Subject: Impact sprinkler head for 1/2-inch risers

Hello,

We supply vegetable growers and people with large lawns. They want a light impact sprinkler head that waters a full circle, driven only by its own water. We expect to sell about 300,000 a year.

It screws upright into a riser with a G1/2 female thread (ISO 228), using a spanner, and needs at least 8 mm of full thread. Below its mouth the riser is open to 18.6 mm diameter for 30 mm. The risers are thin plastic, so please keep the head under 70 g. It should be no more than 140 mm high overall, and nothing may sweep beyond 85 mm from the riser's axis, because stakes stand there.

Supply pressure is 2 to 5 bar, and the head must stand 10 bar when a valve slams. At 3 bar we want 1.0 to 1.4 m³/h, a reach of at least 9 m, and wet ground all the way in to the riser. One full turn should take between half a minute and three minutes.

The water comes from wells and ponds and carries fine sand. The heads stand in full sun all season and nobody will grease them. Growers must be able to clear a blockage in the field by hand, without tools, and must not be able to put the loose parts back in the wrong places. Hoses get dragged against the heads, so a 100 N sideways knock at the top should not break one.

The maker has a toolroom, machining, presses, plastics and rubber moulding, joining equipment and an assembly line. Castings, forgings, wire parts, seals, fasteners and plating come from regular suppliers.

Please send us a design we can take to a first wet test.

Regards,
Irrigation product manager

# The design

**What the water and the riser ask for**

- Flow: at 3 bar a jet leaves at about 24.5 m/s. With a discharge coefficient of 0.95, 1.0 to 1.4 m³/h needs 12 to 17 mm² of nozzle.
- Pressure: 5 bar in work, 10 bar as the strength case.
- Knock: 100 N at the very top, carried down to the riser.
- Room: whatever hangs below the thread must pass an 18.6 mm bore.
- Sand, and water as the only lubricant: running fits need play, and grit must be kept from the bearing.

**Main choices**

| Choice | Taken | Alternative, and why it loses |
|---|---|---|
| Jets | two, 3.5 and 2.5 mm | one 4.3 mm jet gives the same flow but leaves the ground near the riser to splash alone |
| Main material | acetal | zinc castings of the same volume weigh nearly five times as much, over 200 g |
| Rotary seal | flat washers, pressed shut by water | a ring on the journal traps sand on the running surface, and its drag depends on a small squeeze |
| Arm's pivot | pin held at both ends | a 4 mm pin held only below sees 100 N × 39.9 mm / 6.28 mm³ = 635 MPa in the knock, and the arm spring has no upper anchor |
| Top of frame | separate cap | a bridge moulded with the body means hooking and winding the spring blind inside the frame |
| Nozzle fixing | bayonet, 35° twist | a 1.5 mm pitch thread over 4 mm takes 2.7 turns, with sand in it |

**Two jets from one column**

Water rises through a hollow spindle into the body. The main branch rises at 27° for reach, the rear one at 19° to wet the inner ground. The bores total 14.5 mm²: 14.5 × 0.95 × 24.5 m/s gives 1.22 m³/h. Loss in the spindle, 7.0 mm at its narrowest, should bring this to about 1.16, to be tested. Four fins in each nozzle straighten the flow ahead of a 1.5 mm parallel bore.

**A bearing that is also the brake**

The head must stand still while the arm winds its spring, and yield only to the blow. A polyethylene washer between two nitrile washers does this. The rubber grips its seats and the polyethylene slides.

At 2 bar the water lifts the spindle with 0.2 MPa × 133 mm² = 27 N. The jets take off 2 N and the bearing spring adds 7 N. At an assumed friction of 0.2 and a mean radius of 7.75 mm, the drag of this stack is about 50 N mm. The arm spring pulls with 36 N mm at 90° of swing, so the head holds.

The bearing spring keeps the washers closed when the water is off. A collar laps 3 mm over the sleeve's top with a gap of about 0.3 mm, to keep sand from the spring and journal. The journal runs with 0.3 mm of play on diameter.

**An arm that starts at 2 bar and doesn't overswing at 5**

The vane's nose stands 0.3 mm past the jet's centre, so it takes about 60% of the jet and turns it into the spoon. At 2 bar that is about 2.2 N acting 65 mm out, or 140 N mm, against 10 N mm of spring preload.

The arm spring is 0.9 mm wire in 6.5 turns at 9.3 mm radius. Its rate is EI/L = 193,000 × 0.0322 / 380 = 16.4 N mm/rad. With 35° of preload it gives 10 N mm at rest and 36 N mm at 90°. I estimate swings of about 40° at 2 bar and up to about 100° at 5 bar. A buffer ends the travel at 127°.

**Nozzles that fingers can clear**

Each nozzle has two ribbed wings with a hook inside each. A twist of 35° takes the hooks behind two lugs, past a nib that clicks. The main lugs are 2.6 mm thick and the rear ones 1.8 mm, so the rear nozzle can't lock on the main branch. Thickness alone would let the main nozzle go loosely onto the rear branch, so the rear lugs measure 15.2 mm across and the main ones 13.8 mm. The main nozzle's wings open to only 14.3 mm, and the frame's leg keeps them from being turned clear of the rear lugs. The O-ring is squeezed 20%.

**Pieces and how they are made**

At 300,000 a year, moulds suit every acetal part.

| Piece | Material | Process, and what it asks |
|---|---|---|
| Bearing sleeve | acetal | moulded in a split cavity that forms the thread; hexagon cored into plates |
| Spindle | acetal | moulded along its axis, so no seam crosses the seal face; 0.6° taper |
| Seal washers (2) | nitrile | die-cut from 1 mm strip |
| Wear washers (2) | HDPE | moulded, gated on the rim to keep the faces clean |
| Bearing spring | 301 stainless | coiled, closed ends |
| Sand collar | acetal | straight-pull mould parted round its middle |
| Body | acetal | moulded, parted in the plane of the branches; inlet, rear bore and pin hole drilled in a jig |
| Nozzles (2) | acetal, two colours | straight pull; a slot over each hook lets steel form it |
| Swing arm | acetal | stepped parting; the window keeps vane and spoon from overlapping along the pull |
| Arm spring | 301 stainless | wire bent, both ends turned inward |
| Cap | acetal | straight pull; sockets and slots all open downward |
| Pivot pin | 304 stainless | shank extruded from 4.8 mm wire, ends knurled |

The press's slides draw only square to each other, which is why only the body's main bore is moulded finished. The two O-rings, 6.5 × 1.5 mm EPDM, are bought. The acetal must be a UV-stabilised grade.

**Putting it together**

1. Stack seal washer, wear washer and seal washer on the spindle, then the sleeve, second wear washer, bearing spring and sand collar.
2. Spin the spindle by its hexagon into the body's socket until it welds and bottoms. The fit is 0.23 to 0.33 mm tight on diameter.
3. Put the O-rings on the nozzles, push these in and twist them home.
4. Press the pin into the cap from above, lay the cap upside down, then add the spring and the arm, so that both spring ends are seen entering their slots.
5. Wind the arm past its preload, hold it, and press cap and pin onto the body in one stroke.

**Check against the brief**

| Target | Verdict |
|---|---|
| G1/2, 8 mm of full thread | met: about 9.4 mm behind the lead-in; the hexagon is 21.2 mm across flats, so it takes an adjustable spanner; the thread needs tape, as nothing else seals it in the riser |
| Fits the riser's 18.6 mm × 30 mm bore | met: 18 mm at the widest, and the spindle reaches 23.5 mm below the mouth |
| 70 g | met by estimate: 56 g, to be weighed |
| 140 mm high | met: 124.4 mm to the pin's top |
| 85 mm sweep | met: about 74 mm at the spoon |
| 2 to 5 bar running | to be tested |
| 10 bar | walls and weld met by calculation: 1 MPa × 4.6 / 0.9 = 5 MPa in the thinnest wall, at the O-ring, against about 65 MPa for acetal; 0.7 MPa shear in the weld. Nozzles not shown: the hooks see 4 MPa in shear, but bending in hooks and wings must still be worked out; how far the wings spread under that load is to be tested |
| 1.0 to 1.4 m³/h at 3 bar | met by calculation: 1.22, or about 1.16 with losses |
| 9 m reach, wet to the riser | to be tested; throw not worked out |
| Turn in 0.5 to 3 minutes | missed by estimate: about 12 s |
| Sand, sun, no grease | to be tested |
| Cleared by hand, no mix-up | no mix-up: met, as the rear lugs stand 0.45 mm past the inside of the main nozzle's wings, and the main lugs are 0.6 mm too thick for the rear nozzle's hooks; clearing: 35° twist, finger force to be tested |
| 100 N knock | not shown: about 60 MPa at the column's fillet, against 65 MPa for cool acetal; thicker walls needed (see below), then to be tested |

The turning speed is the main open point. The estimate is rough, and the wet test must settle it. Before release the vane's nose must move further out of the jet, until a turn takes between half a minute and three minutes at every pressure from 2 to 5 bar, with the arm still starting at 2 bar.

The model doesn't have this change yet: it still has the vane's nose 0.3 mm past the jet's centre.

In the knock, the spindle sees 100 N × 78 mm / 143 mm³ = 55 MPa at the sleeve's top, against about 65 MPa for acetal at 23 °C, and less in full sun. The column's root sees 43 MPa, and about 60 at its fillet. The margin is thin, and warmth can use it up, so spindle and column need thicker walls before release. A knock square to the frame also bends the pin and legs, which I haven't worked out. The legs are much softer than the pin, which may still carry most of the 635 MPa above, so this sum must come before the pin's size is settled.

One trade-off remains. The weld seals and locks in one step, but the washers can't be changed, so a worn head is replaced. Another weakness stays open: a hand that forces the arm against its buffer while the head is held can bend the leg from about 25 N. If the head is free, it turns away instead. The main branch's leg must be made stronger where the buffer strikes it; the model still has the weak one.

design.py (build123d, millimetres) builds the pieces and their assembly, and ends with product, the parts list, where each made piece names the folder of its shop programs. Its other words: bodies: what moves as one, the first standing still; joins: how the copies of a body hold; joints: a tree, each at 0 in the pose drawn; holds_by: the pair that keeps a setting, or hand, or load; stops: copies that meet at the end of a range; springs: their two ends; order: each copy with the way it comes from, and how far; show: about six seconds of the product at work; stands: false if it is held, hung or bolted down; mounted: what a wall, door or bench holds; yearly: how many are made in a year; spec: the ratings, loads, sizes and flows of such a product; turn: leaves its place by turning; tolerances: datums, sizes and fits that matter, by piece.

FILE: design.py
"""Full-circle impact sprinkler, G1/2, with two bayonet nozzles."""
from math import cos, radians, sin, tan

from build123d import *


DRAFT, LEAST_DRAFT = 1, 0.6
PLAY, CLOSE_PLAY = 0.3, 0.2  # of moulded fits that run, and of those that locate
EDGE = 0.4  # broken edges and lead-ins
DRILL_POINT = 118
UP = (Align.CENTER, Align.CENTER, Align.MIN)

# Washers
WASHER_D, SEAL_T, WEAR_T = 18, 1, 1.5  # a sliding face seal, pressed shut by the bearing spring and the water
WASHER_BORE = 13

# Spindle
HEAD_AF, HEAD_H, HEAD_CHAMFER, FLANGE_D, FLANGE_T = 15, 6.5, 2, 17.6, 1.5
JOURNAL_D = 12.7  # at the flange; it tapers like the sleeve's bore
INLET_D, WATERWAY_D = 10, 8
WELD_L = 6  # a shear joint, 0.3 tight, spin-welded into the body by the hexagon: it seals and can't work loose
PILOT_L = 1  # centres the tip before the weld, and traps its flash

# Bearing sleeve
PIPE_D, PIPE_CORE, PIPE_PITCH, PIPE_ANGLE = 20.955, 18.631, 1.814, 55  # G1/2 male, ISO 228
PIPE_L, PIPE_TURNS, PIPE_UNDER = 12, 6, 0.14  # its diameters lie in the middle of class B
HEX_AF, HEX_H, HEX_PLATE, HEX_WEB, HEX_R = 21.2, 11, 2.4, 1.2, 1.6
NECK_D, SLEEVE_L = 17, 34.5
BEAD_H = 2.5  # a bead ends the neck inside the sand collar, and leaves only a narrow gap there

# Bearing spring
LIFT_WIRE, LIFT_D, LIFT_COILS, LIFT_FREE, LIFT_FITTED = 0.9, 17.6, 2, 16, 5.5

# Sand collar
COLLAR_D, COLLAR_H, COLLAR_SEAM, LIP_D, LIP_H = 23.2, 11.5, 7.7, 20.6, 4
COLLAR_BORE, COLLAR_LID = 18.4, 1.5

# Body, from the underside of its foot
SOCKET_D, SOCKET_L, SOCKET_LEAD = 15, 5, 1
SOCKET_BORE, SOCKET_MOUTH, COLUMN_BORE, COLUMN_BORE_L = 11.5, 12.7, 8, SOCKET_L + 11.5  # rough-cored and drilled, as the press has no slanting slides
FOOT_D, FOOT_H = 18.6, 2.5
COLUMN_D, COLUMN_TOP_D, COLUMN_H, COLUMN_FILLET = 12.4, 11.2, 17, 1.2
BOSS_D, BOSS_H = 9.2, 30
CORING_W, CORING_LOW, CORING_HIGH, CORING_Y = 4.8, 21.2, 24.5, -2.4  # a pocket in the boss's back, between the two closed rings that grip the pin
PAD_D, PAD_X, PAD_Z, PAD_Y = 10, 1, 8.5, 6.5
BRANCH_D = 11
BRANCH_BORE, GLAND_D, GLAND_L, GLAND_MOUTH = 8, 9.2, 2.1, 9.8  # each bore ends in a gland for an O-ring
THROAT_D, THROAT_START, THROAT_END = 5.6, -2, -8  # the main bore narrows and runs on into the rear one
REAR_DEPTH = 16.5  # the rear bore is likewise rough-cored and drilled
MAIN_Z, MAIN_RISE, MAIN_L = 12, 27, 25.3
REAR_Z, REAR_RISE, REAR_L = 5.3, 19, 22.5
LUG_EDGE, LUG_STOP = 0.8, 2  # bayonet lugs
MAIN_LUG_T, REAR_LUG_T = 2.6, 1.8  # they differ, so that the rear nozzle won't lock on the main branch
MAIN_LUG_D, REAR_LUG_D, REAR_LUG_LEAD = 13.8, 15.2, 0.2  # the rear lugs stand out, nearly square-ended, so that the main nozzle's wings won't pass them
NIB_R, NIB_H = 1, 0.3  # a detent behind each lug: the wing springs over it, and it clicks into the hook's groove
LEG_X, LEG_Z, LEG_LEAN, LEG_T, LEG_W = 18.1, 24, 5, 2.2, 6  # the legs' outer face passes through LEG_X, LEG_Z
SILL, SILL_START, REAR_WEB = 9.7, 2, 16.4  # sill and web stand so high above a branch's axis
WEB_X, WEB_T, KEEL_T = 13.2, 2.6, 3.6
ANVIL_TOP = 35  # the arm strikes the main branch's leg at its root; above that, the flange makes way for the arm's neck
STUD_X, STUD_D, STUD_L, STUD_Z, STUD_SEAT_D = 15, 3, 5.5, 56.5, 4.6  # pressed into the cap, which closes the frame

# Nozzles, from the end of the branch
MAIN_BORE, REAR_BORE = 3.5, 2.5
NOZZLE_D, NOZZLE_T, MOUTH_D, MOUTH_DEPTH = 12.4, 3.7, 9, 2.2
WING_OUT, WING_W, WING_L, GRIP_D, GRIP_OUT = 1.4, 9, 4.7, 2, 1.9  # wings and grip ribs are set out from the lugs
HOOK_W, HOOK_BORE, HOOK_LEAD, TWIST = 4.4, BRANCH_D + PLAY, 0.6, 35
RING_BORE, RING_CORD, RING_SQUEEZE = 6.5, 1.5, 0.2  # the O-ring on the spigot
SPIGOT_D, SPIGOT_L, SPIGOT_BORE, FIN_T, FINS = GLAND_D - 2 * RING_CORD * (1 - RING_SQUEEZE), 5.5, 4.8, 1, 4

# Pivot pin
PIN_D, PIN_HEAD_D, PIN_HEAD_H = 4, 4.8, 4.2
PIN_GRIP, PIN_HEAD_GRIP, PIN_TIGHT = 11, 8, 0.05  # both ends are knurled: the tip bottoms in the boss, the wide end is tight in the cap
PIN_HOLE, PIN_DEPTH, PIN_LEAD = PIN_D - PIN_TIGHT, PIN_GRIP - 0.2, PIN_D + 2 * EDGE  # drilled

# Swing arm, from its thrust face
ARM_FRONT, ARM_BACK, ARM_WALL = -7.8, 2.5, 1.8
HUB_D, HUB_H, THRUST_D = 8.4, 25.9, 6.8
SKIRT_D, SKIRT_BORE, SKIRT_L = 13.6, 10, 3
LOWER_D, UPPER_D, HUB_LOW, HUB_HIGH, GROOVE_LOW, GROOVE_HIGH = 16.2, 19.4, 0.5, 9, 2.7, 6.8
DRUM_D, DRUM_H, DRUM_WALL, POST_W, POST_H = 16.2, 16, 1.5, 2.2, 12.2
BEAM_ROOT, BEAM_CREST, RIB_X, NOTCH_X = -11.6, (-21.5, 14.4), -13.4, -18.4
BEAM_POCKET = [(-44.5, 15.8), (-29.5, 7.4), (-24.5, 9.4), (RIB_X, 4.1), (RIB_X, 8.4), (-21.5, 12.3)]
POCKET_END, POCKET_SLOPE = 0.6, 5  # the pocket grows shallow toward the neck
BACK_POCKET = [(-48.5, 16.4), (-26.8, 5.2), (-23, 7.5), (-20.6, 6.3), (-20.6, 12.4)]
KNUCKLE_AT, KNUCKLE_D, KNUCKLE_L = (-14.2, 9.5), 6, 5.5
BAR_FRONT, BAR_BACK, BAR_X, BAR_RISE, BAR_H, BAR_PAD_L = 3.8, 9, 12, 14.5, 11.2, 5.5
BAR_RIB = 3.6  # above and below the pocket in its back
WEIGHT_D, WEIGHT_X, WEIGHT_Z, WEIGHT_FRONT, WEIGHT_BACK, WEIGHT_RECESS_D = 16.8, 41.3, 16.7, 2, 11.5, 12.4
BUFFER, BUFFER_T, SWING = (9.5, 13.3, 1.2, 3.2), 1, 127  # a pad on the bar's back ends the swing, low on the main branch's leg

# The arm's spoon, measured along the main jet and above it
ARCH, SPOON_START, VANE_END, WINDOW_END, BEAM_END, BEND_START = (31, 10.4), 31.8, 46, 59, 60.5, 69.3
SPOON_TOP, SPOON_BOTTOM, CHANNEL_TOP, FLOOR_START, FLOOR_END, FLOOR_T = 9.8, -8.4, 6.6, -4.3, -6.2, 2.3
CHIN_Y = -4
VANE_NOSE, VANE_TAIL, VANE_BACK = 0.3, -1.6, 0.6  # the vane draws the arm in with 60% of the jet; the whole jet would fling it on its buffer
VANE_HEEL = SPOON_START + 2, -0.3  # the nose is bevelled on the drive face; the back runs with the jet

# Arm spring, left-hand
COIL_WIRE, COIL_R, COIL_PITCH, COIL_TURNS = 0.9, 9.3, 3.25, 6.5
COIL_BEND, COIL_LEG, COIL_START, COIL_PRELOAD = 1.5, 2.6, 245, 35
COIL_SEAT, SLOT_W = 9.8, 1.4  # the floor and width of the hub's slot

# Cap, from its rim
CAP_D, CAP_L, CAP_H, CAP_DRAFT, CAP_WALL, CAP_EDGE = 27, 39.8, 18.5, 3, 1.5, 0.8
CREASE_ANGLE, LOBE_X, LOBE_W, LOBE_R, RIM_RISE = 42, 18.6, 13.4, 2, 22
DISC_D, DISC_H = 14.8, 1
CAP_BOSS_Z, CAP_BOSS_D, GUIDE_WALL, CAP_SOCKET_D, CAP_SOCKET_BORE = 10.3, 7.8, 1.3, 6, STUD_D - 0.1

# Heights above the underside of the spindle's head
STACK_Z = HEAD_H + FLANGE_T
SLEEVE_Z = STACK_Z + 2 * SEAL_T + WEAR_T
LIFT_Z = SLEEVE_Z + SLEEVE_L + WEAR_T
BODY_Z = LIFT_Z + LIFT_FITTED + COLLAR_LID
TIP_Z = BODY_Z - SOCKET_L + WELD_L
ARM_Z = BODY_Z + BOSS_H
COIL_Z = ARM_Z + COIL_SEAT + COIL_WIRE / 2
CAP_Z = BODY_Z + STUD_Z - CAP_BOSS_Z
PIN_Z = CAP_Z + CAP_H + DISC_H
PIN_L = PIN_Z - ARM_Z + PIN_GRIP
SLEEVE_TURN, SPINDLE_TURN = 5, 20


def slope(angle):
    return tan(radians(angle))


def branch(z, rise, side):
    """A branch's frame: z along the jet, x across the body, y above the jet."""
    return Plane((0, 0, z), x_dir=(0, side, 0), z_dir=(side * cos(radians(rise)), 0, sin(radians(rise))))


MAIN, REAR = branch(MAIN_Z, MAIN_RISE, -1), branch(REAR_Z, REAR_RISE, 1)
BRANCHES = (MAIN, MAIN_L, MAIN_LUG_D, MAIN_LUG_T, HOOK_LEAD), (REAR, REAR_L, REAR_LUG_D, REAR_LUG_T, REAR_LUG_LEAD)
JET = branch(MAIN_Z - BOSS_H, MAIN_RISE, -1)  # the main jet, seen from the arm
INLET_MOUTH, REAR_MOUTH, PIN_MOUTH = Plane.XY.offset(-SOCKET_L), -REAR.offset(REAR_L), -Plane.XY.offset(BOSS_H)  # z points into each hole


def beside(frame, along, above):
    """(x, z) of a point that lies along a branch and above its axis."""
    point = frame.from_local_coords((0, above, along))
    return point.X, point.Z


def over(frame, above, x):
    """(x, z) at x on a line that runs above a branch's axis."""
    (x0, z0), (x1, z1) = beside(frame, 0, above), beside(frame, 1, above)
    return x, z0 + (x - x0) * (z1 - z0) / (x1 - x0)


def box(x0, x1, z0, z1):
    return [(x0, z0), (x1, z0), (x1, z1), (x0, z1)]


def turned(*outline, rounds=None):
    """A solid of revolution about z from (radius, z) corners; rounds gives corners a radius, by their number."""
    with BuildPart() as solid:
        with BuildSketch(Plane.XZ) as half:
            Polygon(*outline, align=None)
            for corner, radius in (rounds or {}).items():
                fillet(half.vertices().sort_by_distance((*outline[corner], 0))[0], radius)
        revolve()
    return solid.part


def raised(sketch, z0, z1, angle=DRAFT):
    """A sketch extruded from z0 to z1, narrowing by the draft angle."""
    way = Vector(0, 0, z1 - z0).normalized()
    with BuildPart() as solid:
        extrude(Pos(0, 0, z0) * sketch, abs(z1 - z0), dir=way)
        if angle:
            draft(solid.faces() - solid.faces().filter_by(Axis.Z), Plane((0, 0, z0), z_dir=way), angle)
    return solid.part


def drawn(outline, y0, y1, angle=DRAFT, rounds=None):
    """A side outline (x, z) extruded from y0 to y1 with draft; rounds gives corners a radius, by their number."""
    with BuildSketch() as side:
        Polygon(*outline, align=None)
        for corner, radius in (rounds or {}).items():
            fillet(side.vertices().sort_by_distance((*outline[corner], 0))[0], radius)
    return Plane.XZ * raised(side.sketch, -y0, -y1, angle)


def make_washer(thickness):
    with BuildPart() as washer:
        Cylinder(WASHER_D / 2, thickness, align=UP)
        Hole(WASHER_BORE / 2)
    return washer.part


def make_seal_washer():
    return make_washer(SEAL_T)


def make_wear_washer():
    return make_washer(WEAR_T)


def journal_r(z):
    """The spindle's radius at a height."""
    return JOURNAL_D / 2 - (z - STACK_Z) * slope(LEAST_DRAFT)


def make_spindle():
    outlet, corner, pilot = WATERWAY_D / 2 - (TIP_Z - STACK_Z) * slope(LEAST_DRAFT), FLANGE_D / 2, (SOCKET_BORE - CLOSE_PLAY) / 2
    melt = TIP_Z - PILOT_L
    with BuildPart() as spindle:
        with BuildSketch(Plane.XY.offset(HEAD_H)):
            RegularPolygon(HEAD_AF / 2, 6, major_radius=False)
        extrude(amount=-HEAD_H, taper=DRAFT)
        add(turned((0, 0), (corner - HEAD_CHAMFER, 0), (corner, HEAD_CHAMFER), (corner, HEAD_H), (0, HEAD_H)), mode=Mode.INTERSECT)
        add(turned((0, HEAD_H), (corner, HEAD_H), (corner, STACK_Z), (JOURNAL_D / 2, STACK_Z), (journal_r(melt - 0.2), melt - 0.2),
                   (pilot, melt), (pilot, TIP_Z), (0, TIP_Z)))
        add(turned((0, 0), (INLET_D / 2, 0), (WATERWAY_D / 2, STACK_Z), (outlet, TIP_Z), (0, TIP_Z)), mode=Mode.SUBTRACT)
    return spindle.part


def pipe_groove():
    """One turn of the inlet thread's groove."""
    root, crest, flat = (PIPE_CORE - PIPE_UNDER) / 2, PIPE_D / 2, PIPE_PITCH / 12
    half = flat + (crest - root) * slope(PIPE_ANGLE / 2)
    with BuildPart() as groove:
        with BuildLine():
            Helix(PIPE_PITCH, PIPE_PITCH, root)
        with BuildSketch(Plane.XZ):
            Polygon((root, -flat), (crest, -half), (crest, half), (root, flat), align=None)
        sweep(is_frenet=True)
    return groove.part


def sleeve_bore():
    """The journal's bearing."""
    bottom, top = (journal_r(SLEEVE_Z + z) + PLAY / 2 for z in (0, SLEEVE_L))
    return turned((0, 0), (bottom + EDGE, 0), (bottom, EDGE), (top, SLEEVE_L), (0, SLEEVE_L))


def make_sleeve():
    corner, step = HEX_AF / 2 / cos(radians(30)), (HEX_H - HEX_PLATE) / 2
    low, high = PIPE_L + HEX_PLATE / 2, PIPE_L + HEX_H - HEX_PLATE / 2
    with BuildPart() as hexagon:  # three plates, tied by a web at each corner
        for side in (-1, 1):
            for z in (PIPE_L + k * step for k in range(3)):
                add(drawn(box(-corner - 1, corner + 1, z, z + HEX_PLATE), 0, side * corner, LEAST_DRAFT))
            add(drawn(box(-corner, corner, low, high), 0, side * HEX_WEB / 2))
            for x in (-corner / 2, corner / 2):
                add(drawn(box(x - HEX_WEB / 2, x + HEX_WEB / 2, low, high), 0, side * corner, LEAST_DRAFT))
        with BuildSketch() as outline:
            RegularPolygon(corner, 6)
            fillet(outline.vertices(), HEX_R)
        extrude(amount=SLEEVE_L, mode=Mode.INTERSECT)
    groove, crest, neck, end = pipe_groove(), (PIPE_D - PIPE_UNDER) / 2, NECK_D / 2, WASHER_D / 2
    with BuildPart() as sleeve:
        add(turned((0, 0), (end, 0), (crest, crest - end), (crest, low), (neck, low), (neck, SLEEVE_L - BEAD_H), (end, SLEEVE_L - BEAD_H + EDGE),
                   (end, SLEEVE_L), (0, SLEEVE_L)))
        for turn in range(PIPE_TURNS):
            add(Pos(0, 0, turn * PIPE_PITCH) * groove, mode=Mode.SUBTRACT)
        add(hexagon.part)
        add(sleeve_bore(), mode=Mode.SUBTRACT)
    return sleeve.part


def make_bearing_spring():
    with BuildPart() as spring:
        Cylinder(LIFT_D / 2, LIFT_FITTED, align=UP)
        Hole(LIFT_D / 2 - LIFT_WIRE)
    return spring.part


def make_sand_collar():
    r, lip, roof, eye = COLLAR_D / 2, LIP_D / 2, COLLAR_H - COLLAR_LID, (SOCKET_D + PLAY) / 2
    with BuildPart() as collar:
        add(turned((COLLAR_BORE / 2 + roof * slope(LEAST_DRAFT), 0), (lip - 0.1, 0), (lip, LIP_H), (r - 0.1, LIP_H),
                   (r, COLLAR_SEAM), (r + 0.2, COLLAR_SEAM), (r + 0.2, COLLAR_SEAM + EDGE), (r, COLLAR_SEAM + EDGE), (r - 0.1, COLLAR_H),
                   (eye, COLLAR_H), (eye, roof), (COLLAR_BORE / 2, roof)))
        chamfer(collar.edges().group_by(Axis.Z)[-1].sort_by(SortBy.LENGTH)[-1], 0.2)
    return collar.part


def frame_leg(frame, side):
    """One leg of the frame: a flange that bends into a sill, and a keel that stands on the branch."""
    top, sunk = STUD_Z - 1, BRANCH_D / 2 - 1

    def face(z, inset):
        return side * (LEG_X - inset - (z - LEG_Z) * slope(LEG_LEAN)), z

    def knee(above, inset):
        return over(frame, above, face(over(frame, above, side * LEG_X)[1], inset)[0])

    under, root = SILL - LEG_T, side * SILL_START
    flange = [over(frame, under, root), knee(under, 0), face(top, 0), face(top, LEG_T), knee(SILL, LEG_T), over(frame, SILL, root)]
    keel = [over(frame, sunk, root), over(frame, sunk, side * (LEG_X + 1)), knee(under + 1.2, 0.6), over(frame, under + 1.2, root)]
    web = [over(frame, SILL - 1, root), knee(SILL - 1, 1), face(top, 1), (side * WEB_X, top)]
    web += [over(frame, REAR_WEB, WEB_X), over(frame, REAR_WEB, root)] if side > 0 else [over(frame, SILL - 0.5, -WEB_X)]
    with BuildPart() as leg:
        for half in (-1, 1):
            add(drawn(flange, 0, half * LEG_W / 2, rounds={1: 3, 4: 1.5}))
            add(drawn(keel, 0, half * KEEL_T / 2))
            add(drawn(web, 0, half * WEB_T / 2, rounds={4: 3} if side > 0 else None))
        with Locations((side * STUD_X, 0, STUD_Z)):  # stud for the cap
            add(turned((0, -4), (EDGE, -4), (STUD_SEAT_D / 2, -1.5), (STUD_SEAT_D / 2, 0), (STUD_D / 2, 0), (STUD_D / 2, STUD_L - 2 * EDGE), (STUD_D / 2 - EDGE, STUD_L), (0, STUD_L)))
        if side < 0:  # this leg takes the arm's blows: its keel is flush at the back
            add(drawn(keel, 0, LEG_W / 2 - 0.05))
            add(drawn(box(-LEG_X, -WEB_X + 2, ANVIL_TOP, STUD_Z), -WEB_T / 2, -LEG_W, -DRAFT), mode=Mode.SUBTRACT)
    return leg.part


def bayonet_lug(lug_d, lug_t, lead):
    """A nozzle's hook slides behind this lug and over the nib, until it meets the finger."""
    finger = -HOOK_W / 2 - 0.05
    with BuildPart() as lug:
        with BuildSketch(Plane.YZ):
            Polygon((LUG_EDGE, 0), (finger - LUG_STOP, 0), (finger - LUG_STOP, -WING_L), (finger, -WING_L), (finger, -lug_t), (0, -lug_t), (LUG_EDGE, EDGE - lug_t), align=None)
        extrude(amount=lug_d / 2, dir=(1, 0, 0))
        add(turned((0, 0), (lug_d / 2 - lead, 0), (lug_d / 2, -lead), (lug_d / 2, -WING_L), (0, -WING_L)), mode=Mode.INTERSECT)
        with Locations((BRANCH_D / 2 + NIB_H - NIB_R, 0, -WING_L)):
            Cylinder(NIB_R, WING_L - EDGE, align=UP)
    return lug.part


def drilled(d, depth, mouth=0):
    """A hole along z, with the drill's point and a countersink of the mouth's diameter."""
    r = d / 2
    start = [(mouth / 2, 0), (r, mouth / 2 - r)] if mouth else [(r, 0)]
    return turned((0, 0), *start, (r, depth), (0, depth + r / slope(DRILL_POINT / 2)))


def main_bore():
    r, throat = BRANCH_BORE / 2, THROAT_D / 2
    root, cone = r - (MAIN_L - THROAT_START) * slope(LEAST_DRAFT), THROAT_START - 2
    with BuildPart() as bore:
        add(turned((0, THROAT_END), (throat - (cone - THROAT_END) * slope(LEAST_DRAFT), THROAT_END), (throat, cone),
                   (root, THROAT_START), (r, MAIN_L), (0, MAIN_L)))
        add(-Plane.XY.offset(MAIN_L) * drilled(GLAND_D, GLAND_L, GLAND_MOUTH))
    return bore.part


def boss_coring():
    return drawn(box(-CORING_W / 2, CORING_W / 2, CORING_LOW, CORING_HIGH), CORING_Y, BOSS_D, -DRAFT)


def body_form():
    """The body without its bores."""
    socket, foot, boss = SOCKET_D / 2, FOOT_D / 2, BOSS_D / 2
    with BuildPart() as body:
        add(turned((0, -SOCKET_L), (socket - SOCKET_LEAD, -SOCKET_L), (socket, SOCKET_LEAD / 2 - SOCKET_L), (socket, 0),
                   (foot, 0), (foot, FOOT_H - EDGE), (foot - EDGE, FOOT_H), (COLUMN_D / 2, FOOT_H + EDGE), (COLUMN_TOP_D / 2, COLUMN_H),
                   (boss, COLUMN_H + 1), (boss, BOSS_H - EDGE), (boss - EDGE, BOSS_H), (0, BOSS_H), rounds={7: COLUMN_FILLET}))
        for frame, length, *lug in BRANCHES:
            with Locations(frame):
                Cylinder(BRANCH_D / 2, length, align=UP)
            add([frame.offset(length) * Rot(0, 0, turn) * bayonet_lug(*lug) for turn in (0, 180)])
        with BuildSketch(Plane.XZ):
            with Locations((PAD_X, PAD_Z)):
                Circle(PAD_D / 2)
        extrude(amount=PAD_Y, both=True, taper=DRAFT)
        add([frame_leg(MAIN, -1), frame_leg(REAR, 1)])
        add(boss_coring(), mode=Mode.SUBTRACT)
    return body.part

def make_body():
    with BuildPart() as body:
        add(body_form())
        add([MAIN * main_bore(), PIN_MOUTH * drilled(PIN_HOLE, PIN_DEPTH, PIN_LEAD)], mode=Mode.SUBTRACT)
        with Locations(REAR_MOUTH):
            add([drilled(GLAND_D, GLAND_L, GLAND_MOUTH), drilled(BRANCH_BORE, REAR_DEPTH)], mode=Mode.SUBTRACT)
        with Locations(INLET_MOUTH):
            add([drilled(SOCKET_BORE, WELD_L, SOCKET_MOUTH), drilled(COLUMN_BORE, COLUMN_BORE_L)], mode=Mode.SUBTRACT)
    return body.part


def hook_slots(lug_d, lug_t):
    """The two slots in a nozzle's face, through which its hooks are formed."""
    with BuildSketch() as slots:
        Circle((lug_d + PLAY) / 2 + 0.1)
        Circle(HOOK_BORE / 2 - 0.1, mode=Mode.SUBTRACT)
        Rectangle(lug_d + 2 * WING_OUT, HOOK_W + 0.2, mode=Mode.INTERSECT)
    return [raised(slot, -lug_t - CLOSE_PLAY, NOZZLE_T, -DRAFT) for slot in slots.faces()]

def make_nozzle(bore, lug_d, lug_t):
    inside, floor, spigot, hook = (lug_d + PLAY) / 2, NOZZLE_T - MOUTH_DEPTH, SPIGOT_D / 2, HOOK_BORE / 2
    span, grip = lug_d + 2 * WING_OUT, lug_d + 2 * GRIP_OUT
    with BuildSketch() as wings:  # three grip ribs on each wing
        Rectangle(span, WING_W - GRIP_D)
        with GridLocations(0, WING_W - GRIP_D, 1, 2):
            SlotCenterToCenter(grip - 0.6, GRIP_D)
        SlotCenterToCenter(grip, GRIP_D)
    with BuildSketch() as head:
        add(wings.sketch)
        Circle(NOZZLE_D / 2)
    with BuildPart() as nozzle:
        add(raised(head.sketch, 0, NOZZLE_T))
        chamfer(nozzle.edges().group_by(Axis.Z)[-1], 0.2)
        add(raised(wings.sketch, 0, -WING_L))
        with Locations((0, 0, -WING_L)):
            Cone(inside + 0.1, inside, WING_L, align=UP, mode=Mode.SUBTRACT)
        with BuildSketch(Plane.XY.offset(-WING_L)):  # hooks, each with a groove for the nib
            Circle(inside + EDGE)
            Circle(hook, mode=Mode.SUBTRACT)
            Rectangle(span, HOOK_W, mode=Mode.INTERSECT)
            with PolarLocations(BRANCH_D / 2 + NIB_H - NIB_R, 2):
                Circle(NIB_R + 0.05, mode=Mode.SUBTRACT)
        extrude(amount=WING_L - lug_t - CLOSE_PLAY)
        with Locations((0, 0, -WING_L)):
            Cone(hook + HOOK_LEAD, hook - HOOK_LEAD, 2 * HOOK_LEAD, align=UP, mode=Mode.SUBTRACT)
        add(hook_slots(lug_d, lug_t), mode=Mode.SUBTRACT)
        add(turned((0, 0), (spigot, 0), (spigot, EDGE - SPIGOT_L), (spigot - 0.2, -SPIGOT_L), (0, -SPIGOT_L)))
        add(turned((0, -SPIGOT_L), (SPIGOT_BORE / 2, -SPIGOT_L), (bore / 2, 0), (bore / 2, floor), (MOUTH_D / 2 - 0.6, floor), (MOUTH_D / 2, NOZZLE_T), (0, NOZZLE_T)), mode=Mode.SUBTRACT)
        with BuildSketch():  # straightening fins
            with PolarLocations(MAIN_BORE / 2 + 0.1, FINS, 45):
                Rectangle((SPIGOT_BORE - MAIN_BORE) / 2 + EDGE, FIN_T, align=(Align.MIN, Align.CENTER))
        extrude(amount=EDGE - SPIGOT_L, taper=LEAST_DRAFT)
    return nozzle.part


def make_main_nozzle():
    return make_nozzle(MAIN_BORE, MAIN_LUG_D, MAIN_LUG_T)


def make_rear_nozzle():
    return make_nozzle(REAR_BORE, REAR_LUG_D, REAR_LUG_T)


def make_o_ring():
    with BuildPart() as ring:
        Torus((RING_BORE + RING_CORD) / 2, RING_CORD / 2)
    return ring.part


def spring_slot(turn, side, floor, mouth):
    """The slot for a leg of the arm spring; the leg pulls on the wall next to the coil."""
    with BuildSketch() as slot:
        with Locations((DRUM_D / 2 - 1, side * (COIL_BEND - COIL_WIRE / 2 + SLOT_W / 2))):
            Rectangle(4, SLOT_W)
    return Rot(0, 0, turn) * raised(slot.sketch, floor, mouth, -LEAST_DRAFT)


def arm_front():
    """All that lies in front of the arm's parting, which steps round both frame legs."""
    leg, far = -LEG_W / 2, 100
    with BuildPart() as front:
        with BuildSketch():
            Polygon((-far, ARM_BACK), (NOTCH_X - 0.5, ARM_BACK), (NOTCH_X, leg), (0.8 - WEB_X, leg), (1.4 - WEB_X, 0), (UPPER_D / 2 + 0.2, 0),
                    (BAR_X - 0.5, BAR_FRONT), (far, BAR_FRONT), (far, -far), (-far, -far), align=None)
        extrude(amount=far, both=True)
        add(drawn(box(NOTCH_X - 1, 2 - WEB_X, ANVIL_TOP + 0.5 - BOSS_H, far), leg - 1, -WEB_T / 2 - PLAY))
    return front.part


def across_jet(plan, top=12):
    """A plan (along the jet, y), extruded square to the jet from below the spoon up to top."""
    return Plane(JET.origin, x_dir=JET.z_dir, z_dir=-JET.y_dir) * raised(plan, 12, -top, 0)


def spoon_bend(start, wall=0):
    """The deflector's plan: straight from start, then a quarter turn."""
    with BuildSketch() as plan:
        Polygon((start, ARM_FRONT + wall), (BEND_START, ARM_FRONT + wall), (BEND_START, ARM_BACK + 2), (start - 1, ARM_BACK + 2), align=None)
        with Locations((BEND_START, ARM_BACK)):
            Circle(ARM_BACK - ARM_FRONT - wall)
    return plan.sketch


def jet_channel(y0, y1):
    """The room between the spoon's floor and roof."""
    channel = [(SPOON_START - 2, FLOOR_START), (WINDOW_END + 2, FLOOR_END), (WINDOW_END + 2, CHANNEL_TOP), (SPOON_START - 2, CHANNEL_TOP)]
    return drawn([beside(JET, *p) for p in channel], y0, y1)


def back_hollows():
    """The inside of the deflector, the jet's way behind the vane, and the pocket in the back of the beam."""
    with BuildSketch() as plan:
        Polygon((SPOON_START - 3, VANE_BACK), (VANE_END + 1, VANE_BACK), (VANE_END + 2, ARM_BACK), (SPOON_START - 3, ARM_BACK), align=None)
    with BuildPart() as bypass:
        add(jet_channel(ARM_BACK, VANE_NOSE))
        add(across_jet(plan.sketch), mode=Mode.INTERSECT)
    with BuildPart() as hollow:
        add(drawn([beside(JET, *p) for p in box(VANE_END, BEND_START + 12, FLOOR_END - 0.3, SPOON_TOP - FLOOR_T)], ARM_BACK, ARM_FRONT))
        add(across_jet(spoon_bend(WINDOW_END - EDGE, ARM_WALL)), mode=Mode.INTERSECT)
    return [hollow.part, bypass.part, drawn(BACK_POCKET, ARM_BACK, -LEG_W / 2, rounds={0: 0.6, 1: 1, 3: 0.6, 4: 0.6})]


def spoon_window():
    """The room before the vane and the window beyond it."""
    front, back = ARM_FRONT - 1, ARM_BACK + 1
    with BuildSketch() as plan:
        Polygon((SPOON_START - 3, front), (WINDOW_END + 0.1, front), (WINDOW_END - 0.2, back), (VANE_END + 0.3, back),
                (VANE_END, VANE_TAIL), VANE_HEEL, (SPOON_START, VANE_NOSE), (SPOON_START - 3, VANE_NOSE), align=None)
    with BuildPart() as window:
        add(jet_channel(front + 0.5, back - 0.5))
        add(across_jet(plan.sketch), mode=Mode.INTERSECT)
    return window.part


def spoon_and_beam():
    low, high, front, end = HUB_LOW + 0.1, HUB_HIGH - 0.1, ARM_FRONT - 1, BEND_START + ARM_BACK - ARM_FRONT + 0.2
    spoon = [ARCH, (SPOON_START, CHANNEL_TOP - 0.5), (SPOON_START, FLOOR_START - FLOOR_T), (BEAM_END, SPOON_BOTTOM), (end, SPOON_BOTTOM), (end, SPOON_TOP), (BEAM_END, SPOON_TOP)]
    outline = [(0, high), (0, low), (BEAM_ROOT, low), *(beside(JET, *p) for p in spoon), BEAM_CREST, (BEAM_ROOT, high)]
    with BuildSketch() as tip:
        Polygon(*box(BEND_START, end + 1, front, ARM_BACK + 1), align=None)
        add(spoon_bend(WINDOW_END), mode=Mode.SUBTRACT)
    with BuildSketch() as chin:
        Polygon((WINDOW_END - 0.5, ARM_FRONT), (SPOON_START + 1.5, CHIN_Y), (SPOON_START - 1, VANE_NOSE), (SPOON_START - 1, front), (WINDOW_END - 0.5, front), align=None)
    with BuildPart() as beam:
        add(drawn(outline, ARM_BACK, ARM_FRONT, rounds={2: 8, 3: 1.5, 7: 3, 8: 3, 10: 12}))
        add([across_jet(tip.sketch), across_jet(chin.sketch, 0)], mode=Mode.SUBTRACT)
        add(spoon_window(), mode=Mode.SUBTRACT)
        with BuildSketch(Plane.XZ):  # a round boss on the neck
            with Locations(KNUCKLE_AT):
                Circle(KNUCKLE_D / 2)
        extrude(amount=KNUCKLE_L, taper=DRAFT)
        with BuildPart(mode=Mode.SUBTRACT):
            add(drawn(BEAM_POCKET, ARM_FRONT, ARM_FRONT + ARM_WALL, rounds={0: 0.3, 1: 4, 2: 4, 3: 1, 4: 1.2, 5: 9}))
            split(bisect_by=Plane((RIB_X, ARM_FRONT + POCKET_END, 0), z_dir=(-slope(POCKET_SLOPE), -1, 0)))
        add(back_hollows(), mode=Mode.SUBTRACT)
        add(arm_front(), mode=Mode.INTERSECT)
    return beam.part


def bar_and_weight():
    low, high, r, recess = HUB_LOW + 0.1, HUB_HIGH - 0.1, WEIGHT_D / 2, WEIGHT_RECESS_D / 2

    def bar(x0, x1, inset):
        return [(x, low + (x - BAR_X) * slope(BAR_RISE) + z) for x, z in box(x0, x1, inset, BAR_H - inset)]

    with BuildPart() as tail:
        add(drawn([(0, low), *bar(BAR_X, WEIGHT_X + 2, 0), (UPPER_D / 2 + 0.3, high), (0, high)], 0, BAR_BACK))
        add(drawn(bar(BAR_X + 1.5, WEIGHT_X - 4, BAR_RIB), BAR_BACK, BAR_FRONT + FLOOR_T), mode=Mode.SUBTRACT)
        add(arm_front(), mode=Mode.SUBTRACT)
        add(drawn(bar(BAR_X + 0.2, BAR_X + BAR_PAD_L, EDGE), BAR_FRONT, LEG_W / 2 + PLAY, 10))  # meets the rear leg if the arm is forced
        add(drawn(box(*BUFFER), BAR_BACK, BAR_BACK + BUFFER_T))
        with Locations(Pos(WEIGHT_X, 0, WEIGHT_Z) * Rot(-90, 0, 0)):
            add(turned((0, WEIGHT_FRONT + 0.3), (recess - 0.2, WEIGHT_FRONT + 0.3), (recess, WEIGHT_FRONT), (r - 0.3, WEIGHT_FRONT), (r - 0.05, WEIGHT_FRONT + 0.3),
                       (r, BAR_FRONT), (r - 0.1, WEIGHT_BACK), (0, WEIGHT_BACK)))
            add(turned((0, WEIGHT_FRONT + 3.5), (recess - 0.1, WEIGHT_FRONT + 3.5), (recess, WEIGHT_BACK), (0, WEIGHT_BACK)), mode=Mode.SUBTRACT)  # cored from the back
    return tail.part


def make_swing_arm():
    skirt, drum, deck, hub = SKIRT_D / 2, DRUM_D / 2, HUB_HIGH + 0.1, HUB_D / 2
    with BuildSketch() as post:  # beside the spring's slot
        with Locations((0, -drum)):
            RectangleRounded(POST_W, POST_W, 0.5)
    with BuildPart() as arm:
        add([spoon_and_beam(), bar_and_weight()])
        add(turned((0, HUB_LOW), (SKIRT_BORE / 2, HUB_LOW), (SKIRT_BORE / 2 + 0.1, -SKIRT_L), (skirt, -SKIRT_L), (skirt + 0.1, HUB_LOW - 0.1),
                   (LOWER_D / 2, HUB_LOW), (LOWER_D / 2, GROOVE_LOW + 0.5), (0, GROOVE_LOW + 0.5)))
        add(turned((0, GROOVE_HIGH - 0.5), (UPPER_D / 2, GROOVE_HIGH - 0.5), (UPPER_D / 2, HUB_HIGH), (UPPER_D / 2 - 0.3, deck), (drum, deck),
                   (drum - 0.1, DRUM_H), (drum - DRUM_WALL + 0.1, DRUM_H), (drum - DRUM_WALL, deck), (0, deck)))
        add(drawn(box(RIB_X + 2.6, BAR_X, GROOVE_LOW, GROOVE_HIGH), 0, -UPPER_D, -DRAFT), mode=Mode.SUBTRACT)  # the groove between the flanges, front and back
        add(drawn(box(RIB_X, UPPER_D / 2 - 0.7, GROOVE_LOW, GROOVE_HIGH), 0, UPPER_D, -DRAFT), mode=Mode.SUBTRACT)
        add(drawn(box(BEAM_ROOT + 0.2, UPPER_D / 2 - 0.2, GROOVE_LOW - 0.2, GROOVE_HIGH + 0.2), -ARM_WALL / 2, ARM_WALL / 2, 0))
        add(turned((0, 0), (THRUST_D / 2, 0), (THRUST_D / 2 + 0.2, 1), (hub, 1), (hub, HUB_HIGH), (hub - 0.5, HUB_H), (0, HUB_H)))
        add(raised(post.sketch, HUB_HIGH, POST_H))
        add(spring_slot(COIL_START, 1, COIL_SEAT, DRUM_H + 1), mode=Mode.SUBTRACT)
        with Locations((0, 0, HUB_H)):
            CounterSinkHole((PIN_D + PLAY) / 2, (PIN_D + PLAY) / 2 + EDGE, counter_sink_angle=90)
    return arm.part


COIL_TIP = COIL_R - COIL_BEND - COIL_LEG
COIL_TOP = Pos(0, 0, COIL_PITCH * COIL_TURNS) * Rot(0, 0, -360 * COIL_TURNS)


def make_arm_spring():
    """It starts on +x and winds up clockwise; both ends are bent inward."""
    with BuildPart() as spring:
        for place, side in ((Pos(), 1), (COIL_TOP, -1)):
            with BuildLine(place) as leg:
                straight = Line((COIL_TIP, side * COIL_BEND), (COIL_TIP + COIL_LEG, side * COIL_BEND))
                RadiusArc(straight @ 1, (COIL_R, 0), side * COIL_BEND)
            with BuildSketch(Plane(leg.line @ 0, z_dir=leg.line % 0)):
                Circle(COIL_WIRE / 2)
            sweep()
        with BuildLine():
            Helix(COIL_PITCH, COIL_PITCH * COIL_TURNS, COIL_R, lefthand=True)
        with BuildSketch(Plane.XZ):
            with Locations((COIL_R, 0)):
                Circle(COIL_WIRE / 2)
        sweep(is_frenet=True)
    return spring.part


CREASE_X, CREASE_Y = CAP_D / 2 * cos(radians(CREASE_ANGLE)), CAP_D / 2 * sin(radians(CREASE_ANGLE))


def cap_hood(inset):
    """The cap's outer form, or what lies an inset inside it."""
    with BuildSketch() as plan:
        with BuildLine():
            ThreePointArc((LOBE_X, -LOBE_W / 2), (CAP_L / 2, 0), (LOBE_X, LOBE_W / 2))
            for side in (-1, 1):
                Line((LOBE_X, side * LOBE_W / 2), (CREASE_X, side * CREASE_Y))
            mirror(about=Plane.YZ)
            for side in (-1, 1):
                ThreePointArc((CREASE_X, side * CREASE_Y), (0, side * CAP_D / 2), (-CREASE_X, side * CREASE_Y))
        make_face()
        if inset:
            offset(amount=-inset, kind=Kind.INTERSECTION)
        fillet(plan.vertices().filter_by(lambda v: abs(v.X) > 1 and abs(v.Y) > 1), LOBE_R - inset / 2)
    return raised(plan.sketch, 0, CAP_H - inset, CAP_DRAFT)


def under_cap():
    """All that lies below the cap's rim, which rises toward both ends."""
    start, end, far = CREASE_X + 0.2, CAP_L / 2 + 1, 60
    rise = (end - start) * slope(RIM_RISE)
    return drawn([(-far, -far), (far, -far), (far, rise), (end, rise), (start, 0), (-start, 0), (-end, rise), (-far, rise)], -far, far, 0)


def make_cap():
    roof, guide, socket = CAP_H - CAP_WALL, DRUM_D / 2, CAP_SOCKET_BORE / 2
    root, spring_top = roof + 0.3, COIL_Z + COIL_PITCH * COIL_TURNS + COIL_WIRE / 2 - CAP_Z
    with BuildSketch() as bosses:
        Circle(CAP_BOSS_D / 2)
        with GridLocations(2 * STUD_X + CAP_SOCKET_D, 0, 2, 1):
            SlotCenterToCenter(CAP_SOCKET_D, CAP_SOCKET_D)
    with BuildPart() as inside:  # pin boss, sockets for the legs, and the spring's guide, slotted twice so that the cap fits either way round
        add([raised(boss, root, CAP_BOSS_Z) for boss in bosses.faces()])
        add(turned((guide, root), (guide - 0.1, CAP_BOSS_Z), (guide - GUIDE_WALL, CAP_BOSS_Z), (guide - GUIDE_WALL - 0.1, root)))
        add([spring_slot(COIL_START - 360 * COIL_TURNS + turn, -1, spring_top, CAP_BOSS_Z - 1) for turn in (0, 180)], mode=Mode.SUBTRACT)
        add(cap_hood(CAP_WALL / 2), mode=Mode.INTERSECT)
    with BuildPart() as cap:
        add(cap_hood(0))
        fillet(cap.edges().group_by(Axis.Z)[-1], CAP_EDGE)
        with Locations((0, 0, CAP_H)):
            Cylinder(DISC_D / 2, DISC_H, align=UP)
        fillet(cap.edges().group_by(Axis.Z)[-1], CAP_EDGE)
        with BuildPart(mode=Mode.SUBTRACT) as room:
            add(cap_hood(CAP_WALL))
            fillet(room.edges().group_by(Axis.Z)[-1], EDGE)
        add(under_cap(), mode=Mode.SUBTRACT)
        add(inside.part)
        with Locations((-STUD_X, 0, CAP_BOSS_Z), (STUD_X, 0, CAP_BOSS_Z)):
            add(turned((0, 0), (socket + EDGE, 0), (socket, EDGE), (socket, roof - CAP_BOSS_Z), (0, roof - CAP_BOSS_Z)), mode=Mode.SUBTRACT)
        Hole((PIN_HEAD_D - PIN_TIGHT) / 2)
    return cap.part


PIN_OUTLINE = [(0, -PIN_L), (PIN_D / 2 - EDGE, -PIN_L), (PIN_D / 2, 2 * EDGE - PIN_L), (PIN_D / 2, -PIN_HEAD_GRIP - 2 * EDGE), (PIN_HEAD_D / 2, -PIN_HEAD_GRIP),
               (PIN_HEAD_D / 2, PIN_HEAD_H - EDGE), (PIN_HEAD_D / 2 - EDGE, PIN_HEAD_H), (0, PIN_HEAD_H)]


def make_pivot_pin():
    return turned(*PIN_OUTLINE)


MAIN_END = Pos(0, 0, BODY_Z) * MAIN.offset(MAIN_L).location
REAR_END = Pos(0, 0, BODY_Z) * REAR.offset(REAR_L).location
RING_PLACE = Pos(0, 0, -GLAND_L / 2)
COIL_PLACE = Location((0, 0, COIL_Z), (0, 0, COIL_START))

if __name__ == "__main__":
    seal_washer, wear_washer, o_ring = make_seal_washer(), make_wear_washer(), make_o_ring()
    assembly = Compound(children=[
        Location((0, 0, SLEEVE_Z), (0, 0, SLEEVE_TURN)) * make_sleeve(),  # Bearing sleeve-1
        Location((0, 0, 0), (0, 0, SPINDLE_TURN)) * make_spindle(),  # Spindle-1
        Location((0, 0, STACK_Z)) * seal_washer,  # Seal washer-1
        Location((0, 0, STACK_Z + SEAL_T)) * wear_washer,  # Wear washer-1
        Location((0, 0, SLEEVE_Z - SEAL_T)) * seal_washer,  # Seal washer-2
        Location((0, 0, LIFT_Z - WEAR_T)) * wear_washer,  # Wear washer-2
        Location((0, 0, LIFT_Z)) * make_bearing_spring(),  # Bearing spring-1
        Location((0, 0, BODY_Z - COLLAR_H)) * make_sand_collar(),  # Sand collar-1
        Location((0, 0, BODY_Z)) * make_body(),  # Body-1
        MAIN_END * make_main_nozzle(),  # Main nozzle-1
        REAR_END * make_rear_nozzle(),  # Rear nozzle-1
        MAIN_END * RING_PLACE * o_ring,  # O-ring-1
        REAR_END * RING_PLACE * o_ring,  # O-ring-2
        Location((0, 0, ARM_Z)) * make_swing_arm(),  # Swing arm-1
        COIL_PLACE * make_arm_spring(),  # Arm spring-1
        Location((0, 0, CAP_Z)) * make_cap(),  # Cap-1
        Location((0, 0, PIN_Z)) * make_pivot_pin(),  # Pivot pin-1
    ])


def point(place, x, y, z):
    return list((place * Pos(x, y, z)).position)

def twist_on(name, nozzle, ring, end):
    """The O-ring goes over the spigot; the nozzle is pushed in with its hooks beside the lugs, and twisted home."""
    axis = Plane(end).z_dir
    return [{"group": name, "steps": [{"put": [nozzle]}, {"put": [ring], "from": list(-axis), "travel": 8}]},
            {"put": [f"@{name}"], "from": list(axis), "travel": 12, "turn": {"at": list(end.position), "axis": list(axis), "angle": TWIST}}]


BAYONETS = ("main nozzle", "Main nozzle-1", "O-ring-1", MAIN_END), ("rear nozzle", "Rear nozzle-1", "O-ring-2", REAR_END)
ACETAL, BLACK, ABOVE, BELOW = "acetal (POM)", "#1e1e20 plastic", [0, 0, 1], [0, 0, -1]
product = {
    "name": "Impact sprinkler, 1/2 inch, full circle",
    "yearly": 300000,

    "pieces": {
        "Bearing sleeve": {"folder": "sleeve", "material": ACETAL, "finish": BLACK,  # its G1/2 thread is moulded
                           "threads": [{"male": True, "d": PIPE_D, "pitch": PIPE_PITCH, "from": [0, 0, 0], "to": [0, 0, PIPE_TURNS * PIPE_PITCH]}]},
        "Spindle": {"folder": "spindle", "material": ACETAL, "finish": BLACK},
        "Seal washer": {"folder": "seal_washer", "material": "rubber NBR", "finish": "black rubber"},
        "Wear washer": {"folder": "wear_washer", "material": "HDPE", "finish": "white plastic"},
        "Bearing spring": {"folder": "bearing_spring", "material": "stainless spring steel 301", "finish": "stainless steel"},
        "Sand collar": {"folder": "sand_collar", "material": ACETAL, "finish": BLACK},
        "Body": {"folder": "body", "material": ACETAL, "finish": BLACK},
        "Main nozzle": {"folder": "main_nozzle", "material": ACETAL, "finish": "#0a2fd0 plastic"},
        "Rear nozzle": {"folder": "rear_nozzle", "material": ACETAL, "finish": "#ffab24 plastic"},
        "O-ring": {"bought": f"ORING {RING_BORE}x{RING_CORD}", "material": "rubber EPDM"},
        "Swing arm": {"folder": "swing_arm", "material": ACETAL, "finish": BLACK},
        "Arm spring": {"folder": "arm_spring", "material": "stainless spring steel 301", "finish": "stainless steel"},
        "Cap": {"folder": "cap", "material": ACETAL, "finish": BLACK},
        "Pivot pin": {"folder": "pivot_pin", "material": "stainless steel 304", "finish": "stainless steel"},
    },
    "bodies": {
        "riser": ["Bearing sleeve-1", "Seal washer-2", "Wear washer-1", "Wear washer-2"],
        "head": ["Spindle-1", "Seal washer-1", "Bearing spring-1", "Sand collar-1", "Body-1", "Arm spring-1", "Cap-1", "Pivot pin-1"],
        **{name: [nozzle, ring] for name, nozzle, ring, _ in BAYONETS},
        "arm": ["Swing arm-1"],
    },
    "joins": [["Spindle-1", "Body-1", "weld"], ["Pivot pin-1", "Body-1", "press"], ["Pivot pin-1", "Cap-1", "press"], ["Cap-1", "Body-1", "press"]],
    "joints": [
        # The head can also be pushed down a little against the bearing spring
        {"name": "turn", "type": "hinge", "on": "riser", "moves": "head", "at": [0, 0, SLEEVE_Z + SLEEVE_L / 2], "axis": ABOVE, "holds_by": ["Seal washer-1", "Wear washer-1"]},
        {"name": "swing", "type": "hinge", "on": "head", "moves": "arm", "at": [0, 0, ARM_Z + HUB_H / 2], "axis": ABOVE, "range": [0, SWING]},
        # Bayonets, each held by its two nibs: at the open end of its twist a nozzle pulls straight off
        *({"name": f"{name} twist", "type": "hinge", "on": "head", "moves": name, "at": list(end.position), "axis": list(Plane(end).z_dir),
           "range": [0, TWIST], "holds_by": [nozzle, "Body-1"]} for name, nozzle, _, end in BAYONETS),
    ],
    "stops": [{"joint": "swing", "at": at, "between": ["Swing arm-1", "Body-1"]} for at in (0, SWING)]
             + [{"joint": f"{name} twist", "at": at, "between": [nozzle, "Body-1"]} for name, nozzle, _, _ in BAYONETS for at in (0, TWIST)],
    "springs": [
        {"copy": "Bearing spring-1", "from": ["riser", [0, 0, LIFT_Z]], "to": ["head", [0, 0, LIFT_Z + LIFT_FITTED]]},
        {"copy": "Arm spring-1", "from": ["arm", point(COIL_PLACE, COIL_TIP, COIL_BEND, 0)],
         "to": ["head", point(COIL_PLACE * COIL_TOP, COIL_TIP, -COIL_BEND, 0)]},
    ],
    "order": [
        {"put": ["Spindle-1"]},
        # The body squeezes the bearing spring, and the spindle is spun into its socket until the tip bottoms
        *({"put": [copy], "from": ABOVE, "travel": 55} for copy in (
            "Seal washer-1", "Wear washer-1", "Seal washer-2", "Bearing sleeve-1", "Wear washer-2", "Bearing spring-1", "Sand collar-1", "Body-1")),
        *(step for bayonet in BAYONETS for step in twist_on(*bayonet)),
        # The top is built upside down in a nest, where each leg of the slack spring is seen to enter its slot.
        # The arm is then wound past COIL_PRELOAD and held, and one stroke presses pin and cap onto the body
        {"group": "top", "steps": [{"put": ["Cap-1"]}, {"put": ["Pivot pin-1"], "from": ABOVE, "travel": 55},
                                   *({"put": [copy], "from": BELOW, "travel": 55} for copy in ("Arm spring-1", "Swing arm-1"))]},
        {"put": ["@top"], "from": ABOVE, "travel": 55},
    ],
    "show": [step for blow in range(1, 7) for step in (
        {"move": {"swing": 70}, "seconds": 0.4}, {"move": {"swing": 0}, "seconds": 0.35}, {"move": {"turn": -12 * blow}, "seconds": 0.25})],
    # Studs and sockets are held close, so that the cap is always tight on the legs
    "tolerances": {piece: {"features": [{"at": [side * STUD_X, d / 2, z + STUD_L / 2], "size": [-0.035, 0.035]} for side in (-1, 1)]}
                   for piece, d, z in (("Body", STUD_D, STUD_Z), ("Cap", CAP_SOCKET_BORE, CAP_BOSS_Z))},
    "stands": False,
    "mounted": ["Bearing sleeve-1"],
    "spec": {
        "use": "garden irrigation, outdoor, wet",
        "mates": [["Bearing sleeve-1", "G1/2"]],
        "loads": [{"in": copy, "bar": 5} for copy in ("Body-1", "Spindle-1")],
        "flows": [{"of": "water", "bar": 5, "in": [0, 0, 1], "out": point(end, 0, 0, 1), "bore": bore} for end, bore in ((MAIN_END, MAIN_BORE), (REAR_END, REAR_BORE))],
    },
}
